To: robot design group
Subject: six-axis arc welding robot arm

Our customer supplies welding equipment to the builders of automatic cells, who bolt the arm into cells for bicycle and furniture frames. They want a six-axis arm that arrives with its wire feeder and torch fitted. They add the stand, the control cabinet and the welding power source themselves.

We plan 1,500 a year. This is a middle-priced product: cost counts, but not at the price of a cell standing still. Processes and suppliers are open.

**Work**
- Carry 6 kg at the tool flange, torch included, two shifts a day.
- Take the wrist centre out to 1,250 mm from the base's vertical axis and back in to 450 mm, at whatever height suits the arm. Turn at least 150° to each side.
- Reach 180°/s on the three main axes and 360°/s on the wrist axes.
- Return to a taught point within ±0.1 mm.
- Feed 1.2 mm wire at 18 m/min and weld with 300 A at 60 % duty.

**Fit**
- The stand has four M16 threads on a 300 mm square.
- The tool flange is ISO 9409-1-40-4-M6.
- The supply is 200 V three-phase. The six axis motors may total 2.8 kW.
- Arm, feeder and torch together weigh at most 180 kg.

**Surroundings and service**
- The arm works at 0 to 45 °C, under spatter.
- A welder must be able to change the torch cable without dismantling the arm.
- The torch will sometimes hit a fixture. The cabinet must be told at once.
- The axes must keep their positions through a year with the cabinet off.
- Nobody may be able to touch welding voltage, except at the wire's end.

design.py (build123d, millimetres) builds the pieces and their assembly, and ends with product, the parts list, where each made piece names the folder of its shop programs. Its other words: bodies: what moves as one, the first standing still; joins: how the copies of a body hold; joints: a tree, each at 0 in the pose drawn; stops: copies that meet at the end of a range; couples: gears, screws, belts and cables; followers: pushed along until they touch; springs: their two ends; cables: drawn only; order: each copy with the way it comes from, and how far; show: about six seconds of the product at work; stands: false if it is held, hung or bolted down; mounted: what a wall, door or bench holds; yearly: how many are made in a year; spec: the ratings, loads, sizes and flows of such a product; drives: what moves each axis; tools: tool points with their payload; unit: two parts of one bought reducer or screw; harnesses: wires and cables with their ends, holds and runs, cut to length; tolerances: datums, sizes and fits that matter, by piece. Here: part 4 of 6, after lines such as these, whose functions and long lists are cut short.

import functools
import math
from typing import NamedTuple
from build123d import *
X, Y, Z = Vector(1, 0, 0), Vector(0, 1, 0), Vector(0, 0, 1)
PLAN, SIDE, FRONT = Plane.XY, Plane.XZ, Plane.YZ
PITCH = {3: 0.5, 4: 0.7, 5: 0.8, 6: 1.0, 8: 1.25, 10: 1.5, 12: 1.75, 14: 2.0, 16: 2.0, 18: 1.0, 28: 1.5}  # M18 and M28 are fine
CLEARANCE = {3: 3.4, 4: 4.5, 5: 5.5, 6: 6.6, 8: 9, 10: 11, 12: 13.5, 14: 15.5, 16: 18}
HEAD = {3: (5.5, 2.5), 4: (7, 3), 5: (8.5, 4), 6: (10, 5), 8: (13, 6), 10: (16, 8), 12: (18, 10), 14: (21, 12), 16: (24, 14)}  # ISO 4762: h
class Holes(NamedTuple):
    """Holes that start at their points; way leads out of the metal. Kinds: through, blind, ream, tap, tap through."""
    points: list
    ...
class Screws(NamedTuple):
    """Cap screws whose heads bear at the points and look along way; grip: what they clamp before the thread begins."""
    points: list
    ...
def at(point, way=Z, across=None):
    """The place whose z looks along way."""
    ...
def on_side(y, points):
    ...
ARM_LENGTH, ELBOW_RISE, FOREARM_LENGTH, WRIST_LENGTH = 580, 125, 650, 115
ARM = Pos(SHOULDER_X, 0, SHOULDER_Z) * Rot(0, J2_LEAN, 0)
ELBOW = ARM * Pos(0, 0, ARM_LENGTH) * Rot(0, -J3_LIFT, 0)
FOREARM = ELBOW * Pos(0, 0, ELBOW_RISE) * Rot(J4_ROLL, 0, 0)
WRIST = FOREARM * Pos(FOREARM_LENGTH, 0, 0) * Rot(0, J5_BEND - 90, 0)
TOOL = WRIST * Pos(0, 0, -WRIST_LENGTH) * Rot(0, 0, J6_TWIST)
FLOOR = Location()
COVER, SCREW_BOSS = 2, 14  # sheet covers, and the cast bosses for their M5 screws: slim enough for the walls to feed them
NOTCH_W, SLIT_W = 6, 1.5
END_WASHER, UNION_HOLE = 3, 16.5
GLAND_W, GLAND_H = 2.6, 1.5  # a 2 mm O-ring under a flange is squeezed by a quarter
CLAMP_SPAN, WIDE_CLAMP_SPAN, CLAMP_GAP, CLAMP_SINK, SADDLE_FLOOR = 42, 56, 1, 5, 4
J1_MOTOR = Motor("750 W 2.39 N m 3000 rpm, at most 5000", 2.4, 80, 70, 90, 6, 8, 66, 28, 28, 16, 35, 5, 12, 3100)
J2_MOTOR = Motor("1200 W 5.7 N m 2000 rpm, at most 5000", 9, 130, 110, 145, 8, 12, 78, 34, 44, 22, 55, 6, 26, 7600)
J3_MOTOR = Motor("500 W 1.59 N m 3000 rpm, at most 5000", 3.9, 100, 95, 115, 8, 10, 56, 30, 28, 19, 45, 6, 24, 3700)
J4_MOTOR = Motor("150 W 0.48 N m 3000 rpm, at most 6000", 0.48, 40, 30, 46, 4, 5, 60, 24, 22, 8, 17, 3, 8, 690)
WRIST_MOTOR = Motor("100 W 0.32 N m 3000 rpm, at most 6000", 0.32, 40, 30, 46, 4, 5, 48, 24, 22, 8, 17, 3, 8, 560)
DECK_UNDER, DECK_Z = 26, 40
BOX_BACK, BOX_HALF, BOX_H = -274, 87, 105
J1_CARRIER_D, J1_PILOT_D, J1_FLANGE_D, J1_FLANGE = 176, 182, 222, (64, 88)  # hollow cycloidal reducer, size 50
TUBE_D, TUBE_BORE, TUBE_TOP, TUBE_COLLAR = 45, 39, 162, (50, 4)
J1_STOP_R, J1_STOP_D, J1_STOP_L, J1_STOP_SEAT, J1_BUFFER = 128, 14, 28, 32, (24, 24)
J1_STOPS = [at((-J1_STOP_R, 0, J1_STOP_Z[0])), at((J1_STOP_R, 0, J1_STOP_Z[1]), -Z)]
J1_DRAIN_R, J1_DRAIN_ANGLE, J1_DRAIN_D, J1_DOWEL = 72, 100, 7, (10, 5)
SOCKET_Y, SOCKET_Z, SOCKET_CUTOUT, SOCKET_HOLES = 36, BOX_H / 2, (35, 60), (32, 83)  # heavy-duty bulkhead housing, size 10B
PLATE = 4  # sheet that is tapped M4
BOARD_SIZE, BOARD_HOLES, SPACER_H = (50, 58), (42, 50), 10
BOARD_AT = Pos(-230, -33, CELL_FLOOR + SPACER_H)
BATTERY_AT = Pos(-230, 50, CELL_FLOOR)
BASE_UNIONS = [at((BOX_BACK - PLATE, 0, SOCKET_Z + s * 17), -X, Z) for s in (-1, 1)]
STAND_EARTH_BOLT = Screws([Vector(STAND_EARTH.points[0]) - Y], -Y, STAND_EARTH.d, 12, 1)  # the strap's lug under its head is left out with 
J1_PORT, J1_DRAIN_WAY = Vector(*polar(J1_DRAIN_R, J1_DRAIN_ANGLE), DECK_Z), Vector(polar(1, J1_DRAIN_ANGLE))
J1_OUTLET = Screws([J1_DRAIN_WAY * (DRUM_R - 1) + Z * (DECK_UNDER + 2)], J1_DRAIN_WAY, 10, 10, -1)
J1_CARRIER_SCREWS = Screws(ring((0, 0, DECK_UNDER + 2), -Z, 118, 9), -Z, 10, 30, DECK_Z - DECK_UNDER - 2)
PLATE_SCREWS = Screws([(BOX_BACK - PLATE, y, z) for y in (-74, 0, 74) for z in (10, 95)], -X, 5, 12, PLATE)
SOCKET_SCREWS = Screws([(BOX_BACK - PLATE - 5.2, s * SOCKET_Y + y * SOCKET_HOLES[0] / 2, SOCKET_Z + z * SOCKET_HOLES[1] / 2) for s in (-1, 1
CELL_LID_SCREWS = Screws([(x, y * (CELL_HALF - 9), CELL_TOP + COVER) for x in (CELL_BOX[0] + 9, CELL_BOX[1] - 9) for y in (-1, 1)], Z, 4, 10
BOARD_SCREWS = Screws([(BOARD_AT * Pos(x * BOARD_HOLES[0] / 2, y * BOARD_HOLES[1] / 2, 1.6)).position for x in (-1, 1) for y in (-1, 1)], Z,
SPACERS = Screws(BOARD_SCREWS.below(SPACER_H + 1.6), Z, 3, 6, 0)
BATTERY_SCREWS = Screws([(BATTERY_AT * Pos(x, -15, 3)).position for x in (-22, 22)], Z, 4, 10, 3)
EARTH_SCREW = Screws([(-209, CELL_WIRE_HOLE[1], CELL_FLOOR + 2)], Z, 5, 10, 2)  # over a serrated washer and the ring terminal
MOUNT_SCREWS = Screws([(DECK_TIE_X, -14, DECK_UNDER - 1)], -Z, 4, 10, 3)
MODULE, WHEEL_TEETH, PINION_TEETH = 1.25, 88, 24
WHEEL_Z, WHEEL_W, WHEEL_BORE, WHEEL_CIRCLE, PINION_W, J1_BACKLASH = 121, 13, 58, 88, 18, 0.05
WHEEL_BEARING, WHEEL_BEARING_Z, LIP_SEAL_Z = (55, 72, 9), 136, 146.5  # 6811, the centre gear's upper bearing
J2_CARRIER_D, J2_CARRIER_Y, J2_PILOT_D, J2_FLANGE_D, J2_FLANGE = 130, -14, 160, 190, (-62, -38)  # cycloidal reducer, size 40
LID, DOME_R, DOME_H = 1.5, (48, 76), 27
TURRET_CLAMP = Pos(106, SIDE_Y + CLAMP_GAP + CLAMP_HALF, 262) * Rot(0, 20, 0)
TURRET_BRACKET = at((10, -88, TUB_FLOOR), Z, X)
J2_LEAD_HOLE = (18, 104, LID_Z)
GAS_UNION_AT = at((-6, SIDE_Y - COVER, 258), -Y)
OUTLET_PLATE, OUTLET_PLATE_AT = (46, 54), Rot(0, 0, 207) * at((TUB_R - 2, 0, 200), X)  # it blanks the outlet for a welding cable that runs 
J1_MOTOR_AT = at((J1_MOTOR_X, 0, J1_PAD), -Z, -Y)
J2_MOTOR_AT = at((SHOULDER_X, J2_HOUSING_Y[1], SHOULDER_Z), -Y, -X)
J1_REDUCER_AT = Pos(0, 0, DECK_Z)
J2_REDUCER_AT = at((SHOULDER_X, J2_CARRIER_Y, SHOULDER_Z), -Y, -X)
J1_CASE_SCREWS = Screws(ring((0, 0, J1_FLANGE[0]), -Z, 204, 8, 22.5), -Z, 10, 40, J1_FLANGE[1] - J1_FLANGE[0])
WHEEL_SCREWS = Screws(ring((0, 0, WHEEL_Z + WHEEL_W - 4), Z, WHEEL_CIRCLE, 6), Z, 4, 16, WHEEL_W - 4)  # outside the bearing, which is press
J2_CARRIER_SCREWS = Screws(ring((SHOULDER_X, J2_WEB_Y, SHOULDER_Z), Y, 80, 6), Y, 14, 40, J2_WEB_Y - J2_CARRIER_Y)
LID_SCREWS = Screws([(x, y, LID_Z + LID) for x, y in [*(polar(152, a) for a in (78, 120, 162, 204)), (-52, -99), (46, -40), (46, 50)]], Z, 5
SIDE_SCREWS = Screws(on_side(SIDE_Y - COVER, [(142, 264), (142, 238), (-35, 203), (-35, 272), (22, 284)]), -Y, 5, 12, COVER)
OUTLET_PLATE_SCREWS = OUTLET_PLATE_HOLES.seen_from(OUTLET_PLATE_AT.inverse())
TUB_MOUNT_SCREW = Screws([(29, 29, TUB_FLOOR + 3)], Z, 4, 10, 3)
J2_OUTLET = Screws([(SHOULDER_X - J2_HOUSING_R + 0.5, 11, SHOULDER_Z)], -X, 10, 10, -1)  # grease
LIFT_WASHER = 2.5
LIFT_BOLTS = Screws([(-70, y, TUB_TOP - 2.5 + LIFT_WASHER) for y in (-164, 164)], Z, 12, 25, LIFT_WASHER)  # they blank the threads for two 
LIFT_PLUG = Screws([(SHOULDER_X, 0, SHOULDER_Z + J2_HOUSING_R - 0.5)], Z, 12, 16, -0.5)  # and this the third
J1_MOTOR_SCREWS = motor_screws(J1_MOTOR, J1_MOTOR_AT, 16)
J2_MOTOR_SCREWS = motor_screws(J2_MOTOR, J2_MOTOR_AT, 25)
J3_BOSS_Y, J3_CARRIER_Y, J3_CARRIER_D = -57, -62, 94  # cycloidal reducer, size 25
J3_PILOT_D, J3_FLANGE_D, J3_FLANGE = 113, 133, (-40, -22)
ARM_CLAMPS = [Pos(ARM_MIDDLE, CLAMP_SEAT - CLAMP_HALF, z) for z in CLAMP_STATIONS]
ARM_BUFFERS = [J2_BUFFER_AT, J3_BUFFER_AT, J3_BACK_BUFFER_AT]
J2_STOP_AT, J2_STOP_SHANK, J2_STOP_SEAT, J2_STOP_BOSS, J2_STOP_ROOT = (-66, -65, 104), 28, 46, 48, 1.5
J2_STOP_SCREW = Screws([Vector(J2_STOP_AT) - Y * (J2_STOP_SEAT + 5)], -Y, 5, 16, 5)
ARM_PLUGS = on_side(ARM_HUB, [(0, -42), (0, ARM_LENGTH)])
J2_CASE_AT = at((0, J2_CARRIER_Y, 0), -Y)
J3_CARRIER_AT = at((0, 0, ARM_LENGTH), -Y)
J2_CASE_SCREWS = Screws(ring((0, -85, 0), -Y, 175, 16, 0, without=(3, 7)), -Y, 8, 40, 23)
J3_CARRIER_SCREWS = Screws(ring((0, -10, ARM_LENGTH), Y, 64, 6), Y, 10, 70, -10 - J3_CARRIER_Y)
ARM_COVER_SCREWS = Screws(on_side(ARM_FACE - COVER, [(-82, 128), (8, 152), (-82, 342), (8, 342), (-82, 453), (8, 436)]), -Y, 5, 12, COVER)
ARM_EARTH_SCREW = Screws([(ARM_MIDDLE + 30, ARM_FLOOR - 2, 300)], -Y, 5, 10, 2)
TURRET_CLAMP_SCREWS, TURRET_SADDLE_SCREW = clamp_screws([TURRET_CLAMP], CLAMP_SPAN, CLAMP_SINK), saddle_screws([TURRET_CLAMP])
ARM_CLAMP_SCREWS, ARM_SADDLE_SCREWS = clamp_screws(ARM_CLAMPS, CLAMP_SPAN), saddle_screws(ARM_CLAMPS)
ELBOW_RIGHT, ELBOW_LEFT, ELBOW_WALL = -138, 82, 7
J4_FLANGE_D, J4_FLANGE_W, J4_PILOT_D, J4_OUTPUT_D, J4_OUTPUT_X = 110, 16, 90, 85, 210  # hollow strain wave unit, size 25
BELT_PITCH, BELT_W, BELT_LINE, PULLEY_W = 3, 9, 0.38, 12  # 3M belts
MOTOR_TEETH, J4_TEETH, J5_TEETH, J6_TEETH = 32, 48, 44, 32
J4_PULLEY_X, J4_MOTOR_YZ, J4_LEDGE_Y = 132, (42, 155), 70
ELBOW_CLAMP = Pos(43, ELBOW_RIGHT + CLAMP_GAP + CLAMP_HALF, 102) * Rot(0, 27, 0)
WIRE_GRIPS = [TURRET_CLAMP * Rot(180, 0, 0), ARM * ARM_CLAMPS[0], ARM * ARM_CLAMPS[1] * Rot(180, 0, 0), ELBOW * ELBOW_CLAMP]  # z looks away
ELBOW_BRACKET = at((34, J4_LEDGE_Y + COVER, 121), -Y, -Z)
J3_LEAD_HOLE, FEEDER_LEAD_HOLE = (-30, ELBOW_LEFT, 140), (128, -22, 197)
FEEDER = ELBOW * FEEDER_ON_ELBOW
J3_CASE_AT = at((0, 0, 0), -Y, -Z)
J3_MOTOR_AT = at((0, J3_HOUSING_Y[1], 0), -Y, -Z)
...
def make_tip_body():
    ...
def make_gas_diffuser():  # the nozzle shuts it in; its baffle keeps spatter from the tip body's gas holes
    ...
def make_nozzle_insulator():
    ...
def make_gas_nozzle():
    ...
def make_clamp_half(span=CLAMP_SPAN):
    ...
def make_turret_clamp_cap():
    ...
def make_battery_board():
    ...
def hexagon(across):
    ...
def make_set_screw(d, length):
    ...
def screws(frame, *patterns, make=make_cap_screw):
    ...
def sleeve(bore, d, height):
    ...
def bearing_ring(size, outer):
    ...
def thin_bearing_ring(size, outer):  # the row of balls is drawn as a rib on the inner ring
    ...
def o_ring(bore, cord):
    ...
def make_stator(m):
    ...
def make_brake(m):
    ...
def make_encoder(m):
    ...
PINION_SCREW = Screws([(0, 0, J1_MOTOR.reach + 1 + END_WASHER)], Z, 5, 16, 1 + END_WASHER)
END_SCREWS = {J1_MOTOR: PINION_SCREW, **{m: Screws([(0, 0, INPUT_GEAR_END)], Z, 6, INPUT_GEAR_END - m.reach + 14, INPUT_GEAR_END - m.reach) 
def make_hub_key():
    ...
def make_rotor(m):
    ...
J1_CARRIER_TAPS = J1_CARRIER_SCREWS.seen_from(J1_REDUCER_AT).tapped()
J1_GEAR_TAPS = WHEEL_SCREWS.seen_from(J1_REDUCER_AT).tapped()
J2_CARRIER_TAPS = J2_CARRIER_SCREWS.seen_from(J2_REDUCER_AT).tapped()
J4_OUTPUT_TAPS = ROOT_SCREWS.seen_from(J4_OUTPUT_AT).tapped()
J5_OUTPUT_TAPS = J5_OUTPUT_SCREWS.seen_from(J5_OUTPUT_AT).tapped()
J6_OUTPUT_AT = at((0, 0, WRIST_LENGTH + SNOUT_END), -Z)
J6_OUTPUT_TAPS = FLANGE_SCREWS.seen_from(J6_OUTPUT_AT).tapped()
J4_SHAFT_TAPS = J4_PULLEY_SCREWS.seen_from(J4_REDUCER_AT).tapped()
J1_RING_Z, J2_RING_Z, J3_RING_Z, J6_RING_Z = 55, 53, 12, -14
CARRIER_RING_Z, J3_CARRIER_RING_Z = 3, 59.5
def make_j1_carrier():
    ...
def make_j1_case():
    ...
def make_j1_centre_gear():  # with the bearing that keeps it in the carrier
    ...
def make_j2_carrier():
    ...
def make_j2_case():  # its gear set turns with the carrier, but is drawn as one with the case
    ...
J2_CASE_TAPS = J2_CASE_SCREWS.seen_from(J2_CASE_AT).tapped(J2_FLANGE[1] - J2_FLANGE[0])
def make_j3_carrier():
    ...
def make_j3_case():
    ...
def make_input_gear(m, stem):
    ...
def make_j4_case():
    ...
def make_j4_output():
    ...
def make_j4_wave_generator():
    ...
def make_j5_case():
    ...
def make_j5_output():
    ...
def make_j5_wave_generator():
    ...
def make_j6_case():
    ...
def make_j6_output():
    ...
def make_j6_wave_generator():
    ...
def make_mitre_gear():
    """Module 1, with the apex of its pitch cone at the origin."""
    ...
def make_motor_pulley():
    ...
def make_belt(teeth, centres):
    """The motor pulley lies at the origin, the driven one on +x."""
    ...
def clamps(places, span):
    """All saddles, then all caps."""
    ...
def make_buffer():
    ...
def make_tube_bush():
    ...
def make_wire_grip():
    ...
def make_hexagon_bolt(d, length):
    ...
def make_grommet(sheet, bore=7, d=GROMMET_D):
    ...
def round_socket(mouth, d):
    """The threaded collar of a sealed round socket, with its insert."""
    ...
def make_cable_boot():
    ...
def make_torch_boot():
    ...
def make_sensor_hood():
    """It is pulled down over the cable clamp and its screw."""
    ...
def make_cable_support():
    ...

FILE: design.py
def make_socket():
    (across, along), flange = SOCKET_HOLES, SOCKET_SCREWS.grip
    with BuildPart() as socket:  # flange, shell, insert and locking lever
        add(prism(oblong(-21.5, 21.5, -46.5, 46.5, 4), PLAN, 0, flange))
        add(prism(oblong(-21.5, 21.5, -36.5, 36.5, 4), PLAN, flange, 29))
        add(prism(oblong(-17, 17, -28.5, 28.5, 2), PLAN, -14, 0))
        remove(prism(oblong(-18, 18, -33, 33, 2), PLAN, 29, 16))
        add(block((21.5, 27), (-33, 33), (12, 36)))
        cut(Holes([(x * across / 2, y * along / 2, flange) for x in (-1, 1) for y in (-1, 1)], Z, CLEARANCE[4], flange))
    return socket.part


def make_spacer():
    with BuildPart() as spacer:
        add(prism(hexagon(5.5), PLAN, 0, SPACER_H))
        add(spun(steps(0, -SPACERS.length, (3, 0))))
        remove(spun(steps(0, SPACER_H - 7, (3, SPACER_H))))
    return spacer.part


def make_battery():
    with BuildPart() as battery:
        add(block((-29, 29), (-21, 12), (0, 3)))
        add(block((-29, 29), (-9, 12), (0.5, 24), 4))
        cut(BATTERY_SCREWS.seen_from(BATTERY_AT).clear())
    return battery.part


def make_tie_mount():
    with BuildPart() as mount:
        add(block((-11, 11), (-8, 8), (0, 8)))
        remove(block((-4.5, 4.5), (-8, 8), (3, 8)))
        cut(Holes([(0, 0, 3)], Z, CLEARANCE[4], 3))
    return mount.part


def make_gas_union():
    with BuildPart() as union:
        add(prism(hexagon(22), PLAN, 0, 10))
        add(spun(steps(0, -14, (16, 0))))
        remove(prism(hexagon(6), PLAN, 5, 10))
    return union.part


def make_union_nut():
    return plate(hexagon(24), PLAN, 0, 8, Holes([(0, 0, 8)], Z, 16, 8))


SENSOR_CLAMPS = [s.seen_from(SENSOR_AT) for s in (CONNECTOR_PINCH, SHANK_SCREWS)]
SENSOR_TAPS = [s.tapped(through=s.grip) for s in SENSOR_CLAMPS]


def make_shock_sensor():
    end, seat = SENSOR_Z[1] - SENSOR_Z[0], NECK_START - SENSOR_Z[0]
    with BuildPart() as sensor:
        add(spun([(0, end), (16, end, 2), (16, -138), (25, -138, 4), (26, -112, 1), (23, -110), (23, -104), (28, -102, 2), (28, -64, 1), (25, -62), (25, -58), (0, -58)]))
        add(prism(outline([(-SENSOR_W / 2, -26, 2), (SENSOR_W / 2, -26, 18), (SENSOR_W / 2, 26, 18), (-SENSOR_W / 2, 26, 2)]), PLAN, -60, 0, 1.5))
        add(prism(outline([(-14, -14, 13), (19, -14, 2), (19, 14, 2), (-14, 14, 13)]), PLAN, 0, GRIP_L))
        add(prism(oblong(0, 22, -11, 11, 2), PLAN, end, end + 26))
        remove(spun(steps(0, end, (STUB_D, seat + SHANK_TOP + 0.5), (SPIGOT_D, seat + SHANK_TOP + SPIGOT_L + 0.5), (7, -SPIGOT_L - 2.5), (SPIGOT_D, -2.5), (STUB_D, GRIP_L))))
        for jaws, relief in (((1, GRIP_L), (1, 2)), ((end, end + 27), (end + 26, end + 27))):
            remove(block((0, 25), (-SLIT_W / 2, SLIT_W / 2), jaws), block((-4, 25), (-20, 20), relief))
        cut(*SENSOR_TAPS, *[s.clear(-SLIT_W) for s in SENSOR_CLAMPS], SENSOR_CLAMPS[1].sunk(6))
        remove(block((-17, INDEX_X + 2), (-INDEX_D / 2 - 0.01, INDEX_D / 2 + 0.01), (end, end + 7)))  # the slot for the neck's index pin
        cut(SENSOR_SCREWS.seen_from(SENSOR_AT).clear(), SENSOR_SCREWS.seen_from(SENSOR_AT).sunk(30, 11))
    return sensor.part


def make_contact_tip():
    return spun([(0.7, -7), (3, -7), (3, 0), (4, 0), (4, TIP_L - 10), (2.2, TIP_L), (0.7, TIP_L)])


FEED_MOTOR_TAPS = FEED_MOTOR_SCREWS.seen_from(FEED_MOTOR_AT).tapped()
FEED_SHAFT_END = FEED_PINION_Z + FEED_PINION_FACE[1]
FEED_END_SCREW = Screws([(0, 0, FEED_SHAFT_END + END_WASHER)], Z, 5, 16, 0.5 + END_WASHER)


def make_feed_motor():
    with BuildPart() as motor:
        add(spun([(0, -134), (22, -134, 4), (22, -116), (31, -116, 4), (31, -42), (34, -42), (34, 0), (18, 0), (18, 8), (7.03, 8), (7.03, -20), (0, -20)]))
        add(block((28, 42), (-12, 12), (-90, -50)))
        add(round_socket(FEED_SOCKET, 17))
        cut(FEED_MOTOR_TAPS)
    return motor.part


def make_feed_shaft():
    with BuildPart() as shaft:
        add(spun(steps(0, -19.9, (14, FEED_PINION_Z), (FEED_SHAFT_D, FEED_SHAFT_END - 0.5))))
        add(block((0, FEED_KEY[1] - 0.2), (-FEED_KEY[0] / 2, FEED_KEY[0] / 2), (FEED_PINION_Z, FEED_SHAFT_END - 1)))
        cut(FEED_END_SCREW.tapped())
    return shaft.part


SHOULDER_SCREWS = {6: (5, 9.5, 10, 4.5), 8: (6, 11, 13, 5.5)}  # ISO 7379: thread and its length, head and its height


@functools.cache
def make_shoulder_screw(d, length):
    thread, reach, head, height = SHOULDER_SCREWS[d]
    with BuildPart() as screw:
        add(spun(steps(0, -reach, (thread, 0), (d - 0.03, length), (head, length + height))))
        remove(prism(hexagon(d / 2), PLAN, length + 2, length + height))
    return screw.part


def make_eye_bolt():
    with BuildPart() as bolt:
        add(prism(disc(EYE_D), SIDE, -EYE_W / 2, EYE_W / 2))
        add(sleeve(0, BOLT_D, BOLT_L))
        cut(Holes([(0, EYE_W / 2, 0)], Y, BOLT_D + 0.03, EYE_W))
    return bolt.part


KNOB_SEAT = CUP_Z + CUP_T + SPRING["fitted_length"]
KNOB_TAP = Holes([(0, 0, KNOB_SEAT)], -Z, BOLT_D, 14, "blind")


def make_pressure_knob():
    return turned([(6.5, KNOB_Z[0]), (KNOB_D / 2, KNOB_Z[0]), (KNOB_D / 2, KNOB_SEAT - 2, 2), (KNOB_TOP_D / 2, KNOB_SEAT + 3, 2), (KNOB_TOP_D / 2, KNOB_Z[1], 2), (0, KNOB_Z[1]), (0, KNOB_SEAT), (6.5, KNOB_SEAT)], KNOB_TAP)


def make_cable_lug():
    with BuildPart() as lug:
        add(prism(wrap([(0, 0, 11), (18, 0, 6)]), PLAN, 0, LUG_T))
        add(spun([(0, 14), (LUG_D / 2, 14, 3), (LUG_D / 2, LUG_L), (6, LUG_L), (6, 18), (0, 18)], at((0, 0, LUG_D / 2), X)))
        cut(LUG_SCREW.seen_from(LUG_AT).clear())
    return lug.part


def make_terminal_cap():
    """It is pushed over the head of the lug's screw."""
    r, head, top = 13.5, HEAD[LUG_SCREW.d][0] / 2 - 0.2, LUG_SCREW.d
    return spun([(0, top), (head, top), (head, 0.5), (r - 2, 0.5), (r - 2, -1.5), (r, -1.5), (r, top + 2, 2), (0, top + 2)])


def make_cable_clip():
    r = CABLE_D / 2 + CLIP_T
    with BuildPart() as clip:
        add(at((-7.5, 0, r), X) * sleeve(CABLE_D - 0.5, 2 * r - 0.5, 15))
        add(block((-7.5, 7.5), (0, 25), (0, CLIP_T)))
        cut(CLIP_SCREW.seen_from(CLIP_AT).clear())
    return clip.part


def make_conduit_coupling():
    with BuildPart() as coupling:
        add(spun(steps(4, -COUPLING_L, (16, -18), (21, 0), (12, 9))))
        add(prism(hexagon(22), PLAN, -18, -8))
        remove(spun(steps(0, -COUPLING_L, (11, -10), (4, 0))))
    return coupling.part


def make_gas_fitting():
    with BuildPart() as fitting:
        add(prism(hexagon(10), PLAN, 0, FITTING_L))
        add(spun(steps(0, -GAS_PORT.length, (GAS_PORT.d, 0))))
        remove(spun(steps(0, -GAS_PORT.length, (3, FITTING_L))))
    return fitting.part

def make_gas_valve():
    with BuildPart() as valve:
        add(block((-12, 12), (-27, 27), (0, 3)))
        add(block((-20, 20), (-14, 14), (1, 22), 2))
        add(block((-15, 15), (-14, 14), (21, 54), 3))
        add(at((-VALVE_PORT[0], 0, VALVE_PORT[2]), X) * sleeve(0, 12, 2 * VALVE_PORT[0]))
        add(round_socket(VALVE_SOCKET, 12))
        cut(VALVE_SCREWS.seen_from(VALVE_AT).clear())
    return valve.part


# ================================================================ assembly
def belt_place(motor, driven):
    start = (motor * Pos(0, 0, PULLEY_Y - TRAY_Y)).position
    return at(start, Plane(motor).z_dir, (Vector(driven) - start).normalized())


ON_SHAFT = Pos(0, 0, PULLEY_Y - TRAY_Y)
SMALL_MOTORS = [ELBOW * J4_MOTOR_AT, FOREARM * J5_MOTOR_AT, FOREARM * J6_MOTOR_AT]
J1_ROTOR_AT = J1_MOTOR_AT * Rot(0, 0, 180 / PINION_TEETH)
J4_PULLEY_AT = at((J4_PULLEY_X, 0, ELBOW_RISE), X)
J5_PULLEY_AT = at((FOREARM_LENGTH, PULLEY_Y, 0), Y)
J6_PULLEY_AT = CROSS_AT * Pos(0, 0, PULLEY_Y)
J6_MITRE_AT = at((0, 0, 0), -Z) * Rot(0, 0, 180 / MITRE_TEETH)
FORK_BEARING_AT = at((0, FORK_BEARING_Y - FORK_FLOAT, 0), -Y)


def grub_place(place, z=PULLEY_W / 2):
    return place * at((SHAFT_D / 2 - 0.5 + 4, 0, z), X)


if __name__ == "__main__":
    small = {make: make(WRIST_MOTOR) for make in (make_stator, make_brake, make_encoder, make_rotor)}
    buffer, buffer_pin, bracket, cover = make_buffer(), make_buffer_pin(), make_cable_bracket(), make_forearm_cover()
    motor_plate, motor_pulley, mitre, union, union_nut = make_motor_plate(), make_motor_pulley(), make_mitre_gear(), make_gas_union(), make_union_nut()
    socket, spacer, tie_mount, end_washer = make_socket(), make_spacer(), make_tie_mount(), sleeve(5.3, 20, END_WASHER)
    bush = spun(steps(6.3, FEEDER_PLATE_T + 2 - FRAME_FOOT, (BUSH_D, 0), (14, BUSH_FLANGE)))
    roll_gear, drive_roll, lever, eye_bolt = make_roll_gear(), make_drive_roll(), make_pressure_lever(), make_eye_bolt()
    cup, spring, knob, hub_key, gas_ring = make_spring_cup(), make_pressure_spring(), make_pressure_knob(), make_hub_key(), o_ring(*GAS_RING)
    grubs = [grub_place(m * ON_SHAFT) for m in SMALL_MOTORS] + [grub_place(FOREARM * J5_PULLEY_AT), grub_place(WRIST * J6_PULLEY_AT)]
    grubs += [grub_place(WRIST * p, z=MITRE_SCREW) for p in (CROSS_AT, J6_MITRE_AT)]
    plugs = [Pos(J1_INLET.points[0]), at(J1_OUTLET.points[0], J1_DRAIN_WAY, Z)] + [ARM * at(p, -Y) for p in ARM_PLUGS] + [at(J2_OUTLET.points[0], -X), ELBOW * at(J3_OUTLET.points[0], -X)]
    assembly = Compound(children=[
        FLOOR * make_base(),  # Base-1
        FLOOR * make_j1_tube(),  # J1 tube-1
        *[at((0, 0, z), out) * make_tube_bush() for z, out in ((TUBE_START, -Z), (TUBE_TOP, Z))],  # Tube bush
        *[p * make_j1_stop_pin() for p in J1_STOPS],  # J1 stop pin
        J1_STOPS[0] * Pos(0, 0, J1_STOP_L - J1_BUFFER[1]) * sleeve(J1_STOP_D - 0.5, *J1_BUFFER),  # J1 buffer-1
        Pos(J1_PORT - Z * GLAND_H / 2) * o_ring(J1_DOWEL[0], 2),  # J1 drain O-ring-1
        Pos(0, 0, DECK_Z - GLAND_H / 2) * o_ring(TUBE_COLLAR[0] + 2, 2),  # J1 carrier O-ring-1
        J1_REDUCER_AT * make_j1_carrier(),  # J1 carrier-1
        *screws(FLOOR, J1_CARRIER_SCREWS),  # J1 carrier screw
        FLOOR * make_connector_plate(),  # Connector plate-1
        *screws(FLOOR, PLATE_SCREWS),  # Connector plate screw
        *[at((BOX_BACK - PLATE, s * SOCKET_Y, SOCKET_Z), -X) * socket for s in (-1, 1)],  # Socket
        *screws(FLOOR, SOCKET_SCREWS),  # Socket screw
        *[Pos(p) * spacer for p in SPACERS.points],  # Board spacer
        *screws(FLOOR, STAND_EARTH_BOLT, make=make_hexagon_bolt),  # Stand earth bolt
        BOARD_AT * make_battery_board(),  # Battery board-1
        *screws(FLOOR, BOARD_SCREWS),  # Board screw
        BATTERY_AT * make_battery(),  # Battery-1
        *screws(FLOOR, BATTERY_SCREWS),  # Battery screw
        *[frame * at(s.below(s.grip)[0], s.way) * sleeve(5.3, 10, 1) for frame, s in ((FLOOR, EARTH_SCREW), (ARM, ARM_EARTH_SCREW))],  # Earth washer
        *(screws(FLOOR, EARTH_SCREW) + screws(ARM, ARM_EARTH_SCREW)),  # Earth screw
        FLOOR * make_battery_lid(),  # Battery lid-1
        *screws(FLOOR, CELL_LID_SCREWS),  # Battery lid screw
        *[at(p, s.way) * tie_mount for s in (MOUNT_SCREWS, TUB_MOUNT_SCREW) for p in s.below(s.grip)],  # Tie mount
        *screws(FLOOR, MOUNT_SCREWS, TUB_MOUNT_SCREW),  # Tie mount screw

        FLOOR * make_turret(),  # Turret-1
        J1_REDUCER_AT * make_j1_case(),  # J1 case-1
        J1_REDUCER_AT * Pos(0, 0, J1_RING_Z) * o_ring(J1_PILOT_D - 3.2, 2),  # J1 O-ring-1
        *screws(FLOOR, J1_CASE_SCREWS),  # J1 case screw
        *[Pos(p) * sleeve(13, 24, LIFT_WASHER) for p in LIFT_BOLTS.below(LIFT_WASHER)],  # Lifting point washer
        *screws(FLOOR, LIFT_BOLTS, make=make_hexagon_bolt),  # Lifting point bolt
        *screws(FLOOR, LIFT_PLUG, make=make_set_screw),  # Lifting point plug
        Pos(0, 0, WHEEL_BEARING_Z) * thin_bearing_ring(WHEEL_BEARING, True),  # Wheel bearing outer ring-1
        Pos(0, 0, WHEEL_BEARING_Z) * thin_bearing_ring(WHEEL_BEARING, False),  # Wheel bearing inner ring-1
        Pos(0, 0, LIP_SEAL_Z) * sleeve(TUBE_D, 55.1, 7),  # J1 lip seal-1
        J1_REDUCER_AT * make_j1_centre_gear(),  # J1 centre gear-1
        Pos(0, 0, WHEEL_Z) * make_j1_wheel(),  # J1 wheel-1
        *screws(FLOOR, WHEEL_SCREWS),  # Wheel screw
        J1_MOTOR_AT * Pos(0, 0, GLAND_H / 2) * o_ring(J1_MOTOR.pilot, 2),  # J1 motor O-ring-1
        J1_MOTOR_AT * make_stator(J1_MOTOR),  # J1 stator-1
        J1_MOTOR_AT * make_brake(J1_MOTOR),  # J1 brake-1
        J1_MOTOR_AT * make_encoder(J1_MOTOR),  # J1 encoder-1
        J1_ROTOR_AT * make_rotor(J1_MOTOR),  # J1 rotor-1
        J1_ROTOR_AT * Pos(0, 0, J1_MOTOR.reach + 1 - PINION_W) * make_j1_pinion(),  # J1 pinion-1
        *[p * end_washer for p in (J1_ROTOR_AT * Pos(0, 0, J1_MOTOR.reach + 1), FEEDER * FEED_MOTOR_AT * Pos(0, 0, FEED_SHAFT_END))],  # End washer
        *(screws(J1_ROTOR_AT, PINION_SCREW) + screws(FEEDER * FEED_MOTOR_AT, FEED_END_SCREW)),  # End screw with thread lock
        *screws(FLOOR, J1_MOTOR_SCREWS),  # J1 motor screw
        *[p * make_set_screw(10, 10) for p in plugs],  # Grease plug
        *[p * bracket for p in (TURRET_BRACKET, ELBOW * ELBOW_BRACKET, FOREARM * FOREARM_BRACKET, *[FEEDER * b for b in FEEDER_BRACKETS])],  # Cable bracket
        *(screws(FLOOR, TURRET_BRACKET_SCREWS) + screws(ELBOW, ELBOW_BRACKET_SCREWS) + screws(FOREARM, FOREARM_BRACKET_SCREWS) + screws(FEEDER, *FEEDER_BRACKET_SCREWS)),  # Cable bracket screw
        FLOOR * make_lid_gasket(),  # Lid gasket-1
        FLOOR * make_turret_lid(),  # Turret lid-1
        Pos(J2_LEAD_HOLE) * make_grommet(LID),  # Lid grommet-1
        *screws(FLOOR, LID_SCREWS),  # Turret lid screw
        FLOOR * make_turret_cover(),  # Turret cover-1
        *[p * union for p in (GAS_UNION_AT, *BASE_UNIONS)],  # Air union
        *[p * Pos(0, 0, -sheet - 8) * union_nut for p, sheet in zip((GAS_UNION_AT, *BASE_UNIONS), (COVER, PLATE, PLATE))],  # Union nut
        *screws(FLOOR, SIDE_SCREWS),  # Turret cover screw
        OUTLET_PLATE_AT * make_outlet_plate(),  # Outlet plate-1
        *screws(FLOOR, OUTLET_PLATE_SCREWS),  # Outlet plate screw
        *[TURRET_CLAMP * make_clamp_half(), *clamps([ARM * p for p in ARM_CLAMPS], CLAMP_SPAN)],  # Clamp half
        TURRET_CLAMP * Rot(0, 0, 180) * make_turret_clamp_cap(),  # Turret clamp cap-1
        *(screws(FLOOR, TURRET_CLAMP_SCREWS) + screws(ARM, ARM_CLAMP_SCREWS) + screws(ELBOW, ELBOW_CLAMP_SCREWS)),  # Clamp screw
        *(screws(FLOOR, TURRET_SADDLE_SCREW) + screws(ARM, ARM_SADDLE_SCREWS) + screws(ELBOW, ELBOW_SADDLE_SCREW)),  # Saddle screw
        *[p * make_wire_grip() for p in WIRE_GRIPS],  # Wire grip
        J2_REDUCER_AT * make_j2_carrier(),  # J2 carrier-1
        J2_REDUCER_AT * Pos(0, 0, CARRIER_RING_Z) * o_ring(J2_CARRIER_D - 3.2, 2),  # J2 carrier O-ring-1
        *screws(FLOOR, J2_CARRIER_SCREWS),  # J2 carrier screw
        J2_MOTOR_AT * make_input_gear(J2_MOTOR, 20),  # J2 input gear-1
        *screws(J2_MOTOR_AT, END_SCREWS[J2_MOTOR]),  # J2 draw bolt with thread lock
        J2_MOTOR_AT * Pos(0, 0, GLAND_H / 2) * o_ring(J2_MOTOR.pilot, 2),  # J2 motor O-ring-1
        J2_MOTOR_AT * make_stator(J2_MOTOR),  # J2 stator-1
        J2_MOTOR_AT * make_brake(J2_MOTOR),  # J2 brake-1
        J2_MOTOR_AT * make_encoder(J2_MOTOR),  # J2 encoder-1
        J2_MOTOR_AT * make_rotor(J2_MOTOR),  # J2 rotor-1
        *screws(FLOOR, J2_MOTOR_SCREWS),  # J2 motor screw

        ARM * make_lower_arm(),  # Lower arm-1
        *[ARM * at(p, Y) * buffer for p in (*ARM_BUFFERS, J2_STOP_AT)],  # Buffer
        *[ARM * at(p, Y) * buffer_pin for p in ARM_BUFFERS],  # Buffer pin
        ARM * at(J2_STOP_AT, Y) * make_j2_stop_pin(),  # J2 stop pin-1
        *screws(ARM, J2_STOP_SCREW),  # J2 stop screw with thread lock
        ARM * J2_CASE_AT * make_j2_case(),  # J2 case-1
        ARM * J2_CASE_AT * Pos(0, 0, J2_RING_Z) * o_ring(J2_PILOT_D - 3.2, 2),  # J2 case O-ring-1
        *screws(ARM, J2_CASE_SCREWS),  # J2 case screw
        ARM * make_arm_cover(),  # Arm cover-1
        *screws(ARM, ARM_COVER_SCREWS),  # Arm cover screw
        ARM * J3_CARRIER_AT * make_j3_carrier(),  # J3 carrier-1
        ARM * J3_CARRIER_AT * Pos(0, 0, J3_CARRIER_RING_Z) * o_ring(J3_CARRIER_D - 3.2, 2),  # J3 carrier O-ring-1
        *screws(ARM, J3_CARRIER_SCREWS),  # J3 carrier screw

        ELBOW * make_elbow_housing(),  # Elbow housing-1
        ELBOW * J3_CASE_AT * make_j3_case(),  # J3 case-1
        ELBOW * J3_CASE_AT * Pos(0, 0, J3_RING_Z) * o_ring(J3_PILOT_D - 3.2, 2),  # J3 O-ring-1
        *screws(ELBOW, J3_CASE_SCREWS),  # J3 case screw
        ELBOW * J3_MOTOR_AT * make_input_gear(J3_MOTOR, 16),  # J3 input gear-1
        *screws(ELBOW * J3_MOTOR_AT, END_SCREWS[J3_MOTOR]),  # J3 draw bolt with thread lock
        ELBOW * J3_MOTOR_AT * Pos(0, 0, GLAND_H / 2) * o_ring(J3_MOTOR.pilot, 2),  # J3 motor O-ring-1
        ELBOW * J3_MOTOR_AT * make_stator(J3_MOTOR),  # J3 stator-1
        ELBOW * J3_MOTOR_AT * make_brake(J3_MOTOR),  # J3 brake-1
        ELBOW * J3_MOTOR_AT * make_encoder(J3_MOTOR),  # J3 encoder-1
        ELBOW * J3_MOTOR_AT * make_rotor(J3_MOTOR),  # J3 rotor-1
        *screws(ELBOW, J3_MOTOR_SCREWS),  # J3 motor screw
        *clamps([ELBOW * ELBOW_CLAMP], WIDE_CLAMP_SPAN),  # Wide clamp half
        ELBOW * make_elbow_cover(),  # Elbow cover-1
        *screws(ELBOW, ELBOW_COVER_SCREWS),  # Elbow cover screw
        ELBOW * make_motor_cover(),  # Motor cover-1
        ELBOW * at(J3_LEAD_HOLE, Y) * make_grommet(COVER),  # Cover grommet-1
        ELBOW * at(FEEDER_LEAD_HOLE, -Z) * make_grommet(ELBOW_WALL + 1),  # Feeder grommet-1
        *screws(ELBOW, LEFT_COVER_SCREWS),  # Motor cover screw
        ELBOW * J4_REDUCER_AT * make_j4_case(),  # J4 case-1
        ELBOW * J4_REDUCER_AT * make_j4_wave_generator(),  # J4 wave generator-1
        *screws(ELBOW, J4_CASE_SCREWS),  # J4 case screw
        ELBOW * J4_PULLEY_AT * make_j4_pulley(),  # J4 pulley-1
        *screws(ELBOW, J4_PULLEY_SCREWS),  # J4 pulley screw with thread lock
        ELBOW * belt_place(J4_MOTOR_AT, J4_PULLEY_AT.position) * make_belt(J4_TEETH, math.dist(J4_MOTOR_YZ, (0, ELBOW_RISE))),  # J4 belt-1
        ELBOW * make_motor_bracket(),  # Motor bracket-1
        *screws(ELBOW, J4_BRACKET_SCREWS),  # Motor bracket screw with thread lock
        SMALL_MOTORS[0] * make_stator(J4_MOTOR),  # J4 stator-1
        SMALL_MOTORS[0] * make_brake(J4_MOTOR),  # J4 brake-1
        SMALL_MOTORS[0] * make_encoder(J4_MOTOR),  # J4 encoder-1
        SMALL_MOTORS[0] * make_rotor(J4_MOTOR),  # J4 rotor-1
        *[m * small[make_stator] for m in SMALL_MOTORS[1:]],  # Wrist stator
        *[m * small[make_brake] for m in SMALL_MOTORS[1:]],  # Wrist brake
        *[m * small[make_encoder] for m in SMALL_MOTORS[1:]],  # Wrist encoder
        *[m * small[make_rotor] for m in SMALL_MOTORS[1:]],  # Wrist rotor
        *[m * ON_SHAFT * motor_pulley for m in SMALL_MOTORS],  # Motor pulley
        *(screws(ELBOW, J4_MOTOR_SCREWS) + screws(FOREARM, *WRIST_MOTOR_SCREWS)),  # Wrist motor screw
        *[p * make_set_screw(4, 4) for p in grubs],  # Hub set screw with thread lock

        FOREARM * J4_OUTPUT_AT * make_j4_output(),  # J4 output-1
        FOREARM * make_forearm_root(),  # Forearm root-1
        FOREARM * at((J4_OUTPUT_X, 0, 0), X) * make_j4_guard_tube(),  # J4 guard tube-1
        *screws(FOREARM, ROOT_SCREWS),  # Root screw
        *screws(FOREARM, *ROOT_PLUGS, make=make_set_screw),  # Service plug
        FOREARM * make_forearm(),  # Forearm-1
        *screws(FOREARM, NECK_SCREWS),  # Neck screw
        FOREARM * at(NECK_PIN.points[0], X) * Pos(0, 0, -NECK_PIN.depth) * sleeve(0, NECK_PIN.d, 16),  # Forearm pin-1
        *[m * motor_plate for m in SMALL_MOTORS[1:]],  # Motor plate
        *screws(FOREARM, *MOTOR_PLATE_SCREWS),  # Motor plate screw with thread lock
        FOREARM * J5_REDUCER_AT * make_j5_case(),  # J5 case-1
        FOREARM * J5_REDUCER_AT * make_j5_wave_generator(),  # J5 wave generator-1
        *screws(FOREARM, J5_CASE_SCREWS),  # J5 case screw
        FOREARM * J5_PULLEY_AT * make_pulley(J5_TEETH),  # J5 pulley-1
        FOREARM * belt_place(J5_MOTOR_AT, J5_PULLEY_AT.position) * make_belt(J5_TEETH, FOREARM_LENGTH - J5_MOTOR_X),  # J5 belt-1
        FOREARM * belt_place(J6_MOTOR_AT, (FOREARM_LENGTH, -PULLEY_Y, 0)) * make_belt(J6_TEETH, FOREARM_LENGTH - J6_MOTOR_X),  # J6 belt-1
        FOREARM * Pos(FOREARM_LENGTH, 0, 0) * FORK_BEARING_AT * thin_bearing_ring(FORK_BEARING, True),  # Fork bearing outer ring-1
        *[FOREARM * at((0, s * FOREARM_HALF, 0), Y * s) * cover for s in (1, -1)],  # Forearm cover
        *screws(FOREARM, *SHELL_SCREWS),  # Forearm cover screw

        WRIST * make_wrist_body(),  # Wrist body-1
        WRIST * J5_OUTPUT_AT * make_j5_output(),  # J5 output-1
        *screws(WRIST, J5_OUTPUT_SCREWS),  # J5 output screw
        WRIST * CROSS_AT * make_wrist_journal(),  # Wrist journal-1
        WRIST * CROSS_AT * Pos(0, 0, JOURNAL_RING_Z) * o_ring(WRIST_BORE - 3.2, 2),  # Journal O-ring-1
        WRIST * CROSS_AT * Pos(0, 0, SHAFT_SEAL_Z) * sleeve(SHAFT_D, SHAFT_SEAL[1] + 0.1, SHAFT_SEAL[2]),  # Cross shaft lip seal-1
        *screws(WRIST, *WRIST_PLUGS, make=make_set_screw),  # Wrist grease plug
        WRIST * FORK_BEARING_AT * thin_bearing_ring(FORK_BEARING, False),  # Fork bearing inner ring-1
        *screws(WRIST, JOURNAL_SCREWS),  # Journal screw
        *[WRIST * CROSS_AT * Pos(0, 0, z) * bearing_ring(SHAFT_BEARING, True) for z in BEARING_Z],  # Shaft bearing outer ring
        *[WRIST * CROSS_AT * Pos(0, 0, z) * bearing_ring(SHAFT_BEARING, False) for z in BEARING_Z],  # Shaft bearing inner ring
        WRIST * CROSS_AT * make_cross_shaft(),  # Cross shaft-1
        *[WRIST * p * Pos(0, 0, z) * hub_key for p, z in zip((CROSS_AT, CROSS_AT, J6_MITRE_AT), (*SHAFT_HUBS, MITRE_SCREW))],  # Hub key
        *[WRIST * p * Pos(0, 0, z) * sleeve(8.1, 10.5, 1) for p, z in ((CROSS_AT, MITRE_BACK), (CROSS_AT, JOURNAL_Z[1]), (CROSS_AT, JOURNAL_Z[1] + 1), (J6_MITRE_AT, MITRE_BACK))],  # Shim ring
        WRIST * J6_PULLEY_AT * make_pulley(J6_TEETH),  # J6 pulley-1
        *[WRIST * p * mitre for p in (CROSS_AT, J6_MITRE_AT)],  # Mitre gear
        WRIST * J6_REDUCER_AT * make_j6_case(),  # J6 case-1
        WRIST * J6_REDUCER_AT * Pos(0, 0, J6_RING_Z) * o_ring(J6_PILOT_D - 3.2, 2),  # J6 O-ring-1
        WRIST * J6_MITRE_AT * Pos(0, 0, -SNOUT_END) * make_j6_wave_generator(),  # J6 wave generator-1
        *screws(WRIST, J6_CASE_SCREWS),  # J6 case screw

        TOOL * J6_OUTPUT_AT * make_j6_output(),  # J6 output-1
        TOOL * make_tool_flange(),  # Tool flange-1
        *screws(TOOL, FLANGE_SCREWS),  # Flange screw

        TOOL * Pos(FLANGE_CIRCLE / 2, 0, -9) * sleeve(0, FLANGE_PIN, 24),  # Flange pin-1
        TOOL * make_torch_bracket(),  # Torch bracket-1
        *screws(TOOL, HOLDER_SCREWS),  # Torch bracket screw
        TOOL * SENSOR_AT * make_shock_sensor(),  # Shock sensor-1
        *screws(TOOL, SENSOR_SCREWS),  # Sensor screw
        *(screws(TOOL, CONNECTOR_PINCH) + screws(FEEDER, PIN_PINCH)),  # Cable clamp screw
        *screws(TOOL, SHANK_SCREWS),  # Neck clamp screw
        *[TOOL * p * Pos(0, 0, z) * gas_ring for p, z in ((CONNECTOR_AT, CONNECTOR_RING_Z), (NECK_AT, SHANK_RING_Z))],  # Gas O-ring
        TOOL * CONNECTOR_AT * make_cable_connector(),  # Cable connector-1
        FEEDER * OUTLET_AT * make_power_pin(),  # Power pin-1
        FEEDER * OUTLET_AT * make_outlet_guide(),  # Outlet guide-1
        FEEDER * OUTLET_AT * Pos(0, 0, LINER_SEAL[0]) * sleeve(LINER - 0.2, LINER_D + 0.8, LINER_SEAL[1]),  # Liner seal-1
        FEEDER * OUTLET_AT * at(GAS_PORT.points[0], X) * make_gas_fitting(),  # Gas fitting-1
        FEEDER * OUTLET_AT * make_cable_boot(),  # Cable boot-1
        TOOL * CONNECTOR_AT * make_torch_boot(),  # Torch boot-1
        TOOL * SENSOR_AT * make_sensor_hood(),  # Sensor hood-1
        *[p * make_cable_support() for p in (TOOL * CONNECTOR_AT, FEEDER * OUTLET_AT)],  # Cable support
        TOOL * NECK_AT * make_torch_neck(),  # Torch neck-1
        TOOL * NECK_AT * make_neck_shank(),  # Neck shank-1
        TOOL * NECK_AT * Pos(INDEX_X, 0, SHANK_END) * sleeve(0, INDEX_D, 10),  # Neck index pin-1
        TOOL * NECK_AT * neck_tube(NECK_D + 2, 0.97 * NECK_D, 1 - SHANK_END),  # Neck sleeve-1
        TOOL * NECK_AT * at((0, 0, SHANK_SEAT), -Z) * make_collar_cap(),  # Collar cap-1
        TOOL * TIP_AT * make_tip_body(),  # Tip body-1
        TOOL * TIP_AT * Pos(0, 0, TIP_BODY_L) * make_contact_tip(),  # Contact tip-1
        TOOL * TIP_AT * make_nozzle_insulator(),  # Nozzle insulator-1
        TOOL * TIP_AT * make_gas_diffuser(),  # Gas diffuser-1
        TOOL * TIP_AT * make_gas_nozzle(),  # Gas nozzle-1

        FEEDER * make_feeder_plate(),  # Feeder plate-1
        *screws(FEEDER, FEEDER_SCREWS),  # Feeder plate screw
        FEEDER * make_cable_hook(),  # Cable hook-1
        *screws(FEEDER, HOOK_SCREWS),  # Hook screw with thread lock
        FEEDER * make_feeder_pad(),  # Feeder pad-1
        FEEDER * make_feeder_frame(),  # Feeder frame-1
        *[FEEDER * Pos(p) * bush for p in BUSH_SEATS],  # Insulating bush
        *[FEEDER * Pos(p) * sleeve(6.4, 12, BUSH_WASHER) for p in FRAME_SCREWS.below(BUSH_WASHER)],  # Bush washer
        *screws(FEEDER, FRAME_SCREWS),  # Feeder frame screw with thread lock
        FEEDER * make_power_block(),  # Power block-1
        *screws(FEEDER, BLOCK_SCREWS),  # Power block screw
        FEEDER * LUG_AT * make_cable_lug(),  # Cable lug-1
        FEEDER * LUG_AT * Pos(0, 0, LUG_T) * sleeve(10.5, 21, LUG_WASHER),  # Lug washer-1
        *screws(FEEDER, LUG_SCREW),  # Lug screw
        FEEDER * at(LUG_SCREW.points[0], -Y) * make_terminal_cap(),  # Terminal cap-1
        FEEDER * CLIP_AT * make_cable_clip(),  # Cable clip-1
        *screws(FEEDER, CLIP_SCREW),  # Cable clip screw
        FEEDER * FEED_MOTOR_AT * make_motor_flange(),  # Motor flange-1
        *screws(FEEDER, MOTOR_FLANGE_SCREWS),  # Motor flange screw with thread lock
        FEEDER * FEED_MOTOR_AT * make_feed_motor(),  # Feed motor-1
        FEEDER * FEED_MOTOR_AT * make_feed_shaft(),  # Feed motor shaft-1
        *screws(FEEDER, FEED_MOTOR_SCREWS),  # Feed motor screw
        FEEDER * FEED_MOTOR_AT * Pos(0, 0, FEED_PINION_Z) * make_feed_pinion(),  # Feed pinion-1
        *[FEEDER * p * roll_gear for p in ROLLS],  # Roll gear
        *[FEEDER * p * Pos(0, 0, ROLL_BUSH_Z) * sleeve(ROLL_BUSH[0] + 0.01, *ROLL_BUSH[1:]) for p in ROLLS],  # Roll bush
        *[FEEDER * p * make_shoulder_screw(8, AXLE_L) for p in ROLLS],  # Roll axle
        *[FEEDER * p * Pos(0, 0, ROLL_Z) * drive_roll for p in ROLLS],  # Drive roll
        *[screw for p in ROLLS for screw in screws(FEEDER * p, ROLL_SCREWS)],  # Drive roll screw
        *[FEEDER * p * lever for p in LEVERS],  # Pressure lever
        *[FEEDER * p * at(ROLLER_AT - Y * 7, Y) * sleeve(0, 8, 14) for p in LEVERS],  # Roller pin
        *[FEEDER * p * at(ROLLER_AT - Y * ROLLER[2] / 2, Y) * bearing_ring(ROLLER, False) for p in LEVERS],  # Roller inner ring
        *[FEEDER * p * at(ROLLER_AT + Y * s * ROLLER[2] / 2, Y * s) * sleeve(8.1, 12, ROLLER_SHIM) for p in LEVERS for s in SIDES],  # Roller shim
        *[FEEDER * p * at(ROLLER_AT - Y * ROLLER[2] / 2, Y) * bearing_ring(ROLLER, True) for p in LEVERS],  # Roller outer ring
        *[FEEDER * at(p, -Y) * make_shoulder_screw(8, LEVER_W + 1) for p in on_side(PIVOT_FACE, PIVOT_AXES)],  # Pivot screw
        *[FEEDER * at(p, -Y) * sleeve(8.4, 15, 0.5) for p in on_side(WIRE_Y - LEVER_W / 2, PIVOT_AXES)],  # Lever wave washer
        *[FEEDER * p * eye_bolt for p in BOLTS],  # Pressure bolt
        *[FEEDER * at(p, -Y) * make_shoulder_screw(BOLT_D, EYE_W + 1) for p in on_side(EYE_FACE, BOLT_AXES)],  # Bolt pivot screw
        *[FEEDER * p * Pos(0, 0, CUP_Z) * cup for p in BOLTS],  # Spring cup
        *[FEEDER * p * Pos(0, 0, CUP_Z + CUP_T) * spring for p in BOLTS],  # Pressure spring
        *[FEEDER * p * knob for p in BOLTS],  # Pressure knob
        *[FEEDER * at(p, -Y) * sleeve(0, REST_PIN_D, 30) for p in on_side(FRAME_Y[2], REST_PINS)],  # Rest pin
        FEEDER * INLET_AT * make_conduit_coupling(),  # Conduit coupling-1
        FEEDER * INLET_AT * make_inlet_guide(),  # Inlet guide-1
        FEEDER * at((FEED_X, WIRE_Y, WIRE_Z), X) * make_centre_guide(),  # Centre guide-1
        *screws(FEEDER, GUIDE_GRUBS, make=make_set_screw),  # Guide set screw
        FEEDER * make_feeder_housing(),  # Feeder housing-1
        *screws(FEEDER, HOUSING_SCREWS),  # Feeder housing screw
        FEEDER * make_feeder_cover(),  # Feeder cover-1
        *screws(FEEDER, FEEDER_COVER_SCREWS),  # Feeder cover screw
        FEEDER * VALVE_AT * make_gas_valve(),  # Gas valve-1
        *screws(FEEDER, VALVE_SCREWS),  # Valve screw with thread lock
    ])


# ================================================================ product
IVORY, BLACK = "#ece7cf paint", "#1b1b1e paint"


def point(frame, *xyz):
    return [round(v, 3) for v in (frame * Pos(*xyz)).position]


def way(frame, direction):
    return [round(v, 6) for v in (frame * Pos(direction)).position - frame.position]


def threads(*features):
    return [{"male": False, "d": f.d, "pitch": PITCH[f.d], "from": list(Vector(p)), "to": list(Vector(p) - f.way * f.depth)} for f in features for p in f.points]


def male(d, start, end, pitch=0):
    return [{"male": True, "d": d, "pitch": pitch or PITCH[d], "from": [0, 0, start], "to": [0, 0, end]}]


def bought(name, material, finish=None, grams=0, tapped=()):
    return {"bought": name, "material": material, **({"finish": finish} if finish else {}), **({"grams": round(grams)} if grams else {}), **({"threads": tapped} if tapped else {})}


MADE = {
    ("cast iron", IVORY): ["Base", "Turret"],
    ("aluminium A356", IVORY): ["Lower arm", "Elbow housing", "Forearm root", "Forearm", "Forearm cover", "Wrist body"],  # all A356 comes from the foundry in T6, with 165 MPa of yield at least
    ("aluminium A356", BLACK): ["Torch bracket", "Feeder frame"],
    ("steel DC01", IVORY): ["Battery lid", "Outlet plate", "Turret lid", "Turret cover", "Arm cover", "Elbow cover", "Motor cover"],
    ("mild steel S235", IVORY): ["Feeder plate", "Connector plate"],
    ("structural steel S355", IVORY): ["Cable hook"],
    ("mild steel S235", "zinc steel"): ["Motor plate", "Motor bracket"],
    ("steel DC01", "zinc steel"): ["Cable bracket"],
    ("steel C45", "blackened steel"): ["J1 tube", "Wrist journal", "Cross shaft"],
    ("alloy steel 42CrMo4", "blackened steel"): ["Drive roll", "Roll gear", "J1 stop pin", "J2 stop pin", "Buffer pin"],  # the bar comes quenched and tempered, with 750 MPa of yield
    ("stainless steel 303", "stainless steel"): ["Tool flange"],
    ("case-hardening steel 16MnCr5", "steel"): ["J1 wheel", "J1 pinion"],
    ("aluminium 6061-T6", "aluminium"): ["Pressure lever", "J4 guard tube", "Clamp half", "Turret clamp cap", "Wide clamp half"],
    ("brass C360", "brass"): ["Inlet guide", "Centre guide", "Outlet guide", "Power block", "Power pin", "Cable connector", "Neck shank", "Tip body", "Spring cup"],
    ("copper", "copper"): ["Gas nozzle", "Torch neck"],
    ("PTFE", "white plastic"): ["Collar cap"],
    ("phenolic laminate", "#5a3a22 plastic"): ["Feeder pad", "Motor flange", "Feed pinion"],
    ("PC-ABS V0", "black plastic"): ["Feeder housing"],
    ("foam", "black rubber"): ["Lid gasket"],
    ("PC", "#8f9484 plastic"): ["Feeder cover"],
    ("FR4", "green plastic"): ["Battery board"],
}
SCREWS = {
    "Outlet plate screw": [OUTLET_PLATE_SCREWS], "J1 carrier screw": [J1_CARRIER_SCREWS], "Connector plate screw": [PLATE_SCREWS], "Socket screw": [SOCKET_SCREWS],
    "Earth screw": [EARTH_SCREW, ARM_EARTH_SCREW], "Board screw": [BOARD_SCREWS], "Battery screw": [BATTERY_SCREWS], "Battery lid screw": [CELL_LID_SCREWS], "Tie mount screw": [MOUNT_SCREWS, TUB_MOUNT_SCREW],
    "J1 case screw": [J1_CASE_SCREWS], "J2 stop screw with thread lock": [J2_STOP_SCREW], "Wheel screw": [WHEEL_SCREWS], "Saddle screw": [TURRET_SADDLE_SCREW, ARM_SADDLE_SCREWS, ELBOW_SADDLE_SCREW],
    "J2 draw bolt with thread lock": [END_SCREWS[J2_MOTOR]], "J3 draw bolt with thread lock": [END_SCREWS[J3_MOTOR]], "J4 pulley screw with thread lock": [J4_PULLEY_SCREWS],
    "End screw with thread lock": [PINION_SCREW, FEED_END_SCREW], "J1 motor screw": [J1_MOTOR_SCREWS], "Cable bracket screw": [TURRET_BRACKET_SCREWS, ELBOW_BRACKET_SCREWS, FOREARM_BRACKET_SCREWS, *FEEDER_BRACKET_SCREWS],
    "Turret lid screw": [LID_SCREWS], "Turret cover screw": [SIDE_SCREWS], "Clamp screw": [TURRET_CLAMP_SCREWS, ARM_CLAMP_SCREWS, ELBOW_CLAMP_SCREWS],
    "J2 carrier screw": [J2_CARRIER_SCREWS], "J2 motor screw": [J2_MOTOR_SCREWS], "J2 case screw": [J2_CASE_SCREWS], "Arm cover screw": [ARM_COVER_SCREWS],
    "J3 carrier screw": [J3_CARRIER_SCREWS], "J3 case screw": [J3_CASE_SCREWS], "J3 motor screw": [J3_MOTOR_SCREWS], "Elbow cover screw": [ELBOW_COVER_SCREWS],
    "Motor cover screw": [LEFT_COVER_SCREWS], "J4 case screw": [J4_CASE_SCREWS], "Motor bracket screw with thread lock": [J4_BRACKET_SCREWS], "Wrist motor screw": [J4_MOTOR_SCREWS, *WRIST_MOTOR_SCREWS],
    "Root screw": [ROOT_SCREWS], "Neck screw": [NECK_SCREWS], "Motor plate screw with thread lock": MOTOR_PLATE_SCREWS, "J5 case screw": [J5_CASE_SCREWS], "Forearm cover screw": SHELL_SCREWS,
    "J5 output screw": [J5_OUTPUT_SCREWS], "Journal screw": [JOURNAL_SCREWS], "J6 case screw": [J6_CASE_SCREWS], "Flange screw": [FLANGE_SCREWS],
    "Torch bracket screw": [HOLDER_SCREWS], "Sensor screw": [SENSOR_SCREWS], "Feeder plate screw": [FEEDER_SCREWS], "Hook screw with thread lock": [HOOK_SCREWS],
    "Feeder frame screw with thread lock": [FRAME_SCREWS], "Lug screw": [LUG_SCREW], "Feed motor screw": [FEED_MOTOR_SCREWS], "Valve screw with thread lock": [VALVE_SCREWS],
    "Cable clamp screw": [CONNECTOR_PINCH, PIN_PINCH], "Neck clamp screw": [SHANK_SCREWS], "Power block screw": [BLOCK_SCREWS], "Cable clip screw": [CLIP_SCREW],
    "Motor flange screw with thread lock": [MOTOR_FLANGE_SCREWS], "Drive roll screw": [ROLL_SCREWS, ROLL_SCREWS], "Feeder cover screw": [FEEDER_COVER_SCREWS], "Feeder housing screw": [HOUSING_SCREWS],
}
J1_STAGE, J2_RATIO, J3_RATIO, WAVE_RATIO = 32.54, 120, 126, 50
J1_UNIT = f"hollow cycloidal reducer RV-50C, ratio {J1_STAGE}, 490 N m, with main bearings, seal and centre gear"
J2_UNIT = f"cycloidal reducer, size 40, ratio {J2_RATIO}, 412 N m, with main bearings, seal and input gear, case flange tapped M8 to order"
J3_UNIT = f"cycloidal reducer RV-25N, ratio {J3_RATIO}, 245 N m, with main bearings, seal and input gear"
# J4: 0.48 N m x 1.5, less 0.25 of drag, x 50 x 0.8 leaves 19 N m.
J4_UNIT = f"hollow strain wave reducer, size 25, ratio {WAVE_RATIO}, with sealed crossed roller bearing and non-contact seals on its input shaft, housed to order"
J5_UNIT = f"flat strain wave reducer, size 20, ratio {WAVE_RATIO}, 17 N m, peak 39, sealed, with keyed input shaft and crossed roller bearing, housed to order"
J6_UNIT = f"high-torque strain wave reducer, size 14, ratio {WAVE_RATIO}, 7 N m, peak 23, sealed, with keyed input shaft and crossed roller bearing, housed to order"
FEED_UNIT = "planetary gear motor 24 V 60 W, 3 N m at 180 rpm, with line-driver encoder and sealed M17 socket"


def servo(axis, m):
    name = f"AC servo motor {m.name}, 200 V, {m.flange} mm flange, with shaft seal, 24 V brake {m.holds} N m and 17-bit absolute encoder"
    shares = {"stator": 0.52, "rotor": 0.2, "brake": 0.22, "encoder": 0.06}
    return {f"{axis} {part}": bought(name, "steel", "steel" if part == "rotor" else BLACK, m.grams * share, threads(END_SCREWS[m].tapped()) if m.large and part == "rotor" else ()) for part, share in shares.items()}


PIECES = {
    **{name: {"folder": name.lower().replace(" ", "_"), "material": material, "finish": finish} for (material, finish), names in MADE.items() for name in names},
    **{name: {"bought": f"ISO4762 M{s[0].d}x{s[0].length}", "finish": "blackened steel"} for name, s in SCREWS.items()},
    **servo("J1", J1_MOTOR), **servo("J2", J2_MOTOR), **servo("J3", J3_MOTOR), **servo("J4", J4_MOTOR), **servo("Wrist", WRIST_MOTOR),
    "J1 carrier": bought(J1_UNIT, "steel", "steel", 8200, threads(J1_CARRIER_TAPS)), "J1 case": bought(J1_UNIT, "steel", "steel", 5800), "J1 centre gear": bought(J1_UNIT, "steel", "steel", 600, threads(J1_GEAR_TAPS)),
    "J2 carrier": bought(J2_UNIT, "steel", "steel", 2800, threads(J2_CARRIER_TAPS)), "J2 case": bought(J2_UNIT, "steel", IVORY, 6200, threads(J2_CASE_TAPS)), "J2 input gear": bought(J2_UNIT, "steel", "steel", 260),
    "J3 carrier": bought(J3_UNIT, "steel", "steel", 2000), "J3 case": bought(J3_UNIT, "steel", IVORY, 1800), "J3 input gear": bought(J3_UNIT, "steel", "steel", 210),
    "J4 case": bought(J4_UNIT, "steel", "steel", 900), "J4 output": bought(J4_UNIT, "steel", "steel", 700, threads(J4_OUTPUT_TAPS)), "J4 wave generator": bought(J4_UNIT, "steel", "steel", 450, threads(J4_SHAFT_TAPS)),
    "J5 case": bought(J5_UNIT, "steel", "steel", 280), "J5 output": bought(J5_UNIT, "steel", "steel", 220, threads(J5_OUTPUT_TAPS)), "J5 wave generator": bought(J5_UNIT, "steel", "steel", 100),
    "J6 case": bought(J6_UNIT, "steel", "blackened steel", 350), "J6 output": bought(J6_UNIT, "steel", "steel", 250, threads(J6_OUTPUT_TAPS)), "J6 wave generator": bought(J6_UNIT, "steel", "steel", 80),
    # The rings on pilots are stock sizes, stretched by 2 to 3 % in their grooves.
    **{f"{name} O-ring": bought(f"O-ring {bore} x 2, NBR 70", "rubber NBR", "black rubber")
       for name, bore in (("J1", 175), ("J2 carrier", 124), ("J2 case", 153), ("J3", 107), ("J3 carrier", 88), ("Journal", 35), ("J6", 50))},
    "J1 carrier O-ring": bought(f"ORING {TUBE_COLLAR[0] + 2}x2", "rubber NBR"), "J1 drain O-ring": bought(f"ORING {J1_DOWEL[0]}x2", "rubber NBR"), "Gas O-ring": bought("ORING {}x{}".format(*GAS_RING), "rubber FKM"),
    **{f"{axis} motor O-ring": bought(f"ORING {m.pilot}x2", "rubber NBR") for axis, m in (("J1", J1_MOTOR), ("J2", J2_MOTOR), ("J3", J3_MOTOR))},
    "J1 lip seal": bought("radial shaft seal 45 x 55 x 7", "rubber NBR", "black rubber", 10), "Cross shaft lip seal": bought("radial shaft seal 8 x 14 x 4", "rubber NBR", "black rubber", 1),
    "Grease plug": bought("socket grease plug M10, sealed", "steel", "blackened steel", 5, male(10, 0, -10)),
    "Wrist grease plug": bought("socket grease plug M6, sealed", "steel", "blackened steel", 1, male(6, 0, -8)),
    "Hub set screw with thread lock": {"bought": "ISO4026 M4x4"}, "Guide set screw": {"bought": "ISO4026 M6x8"}, "Service plug": {"bought": "ISO4026 M6x8", "finish": "blackened steel"},
    "Hub key": bought("parallel key DIN 6885 A 3 x 3 x 8", "steel", "steel"),
    "Stand earth bolt": {"bought": "ISO4017 M6x12"}, "Lifting point bolt": {"bought": "ISO4017 M12x25"}, "Lifting point washer": {"bought": "ISO7089 M12"}, "Lifting point plug": {"bought": "ISO4026 M12x16"},
    "End washer": bought(f"shaft end washer 5.3 x 20 x {END_WASHER}", "steel", "zinc steel", 7), "Shim ring": bought("shim ring 8 x 10.5 x 1", "steel", "steel"),
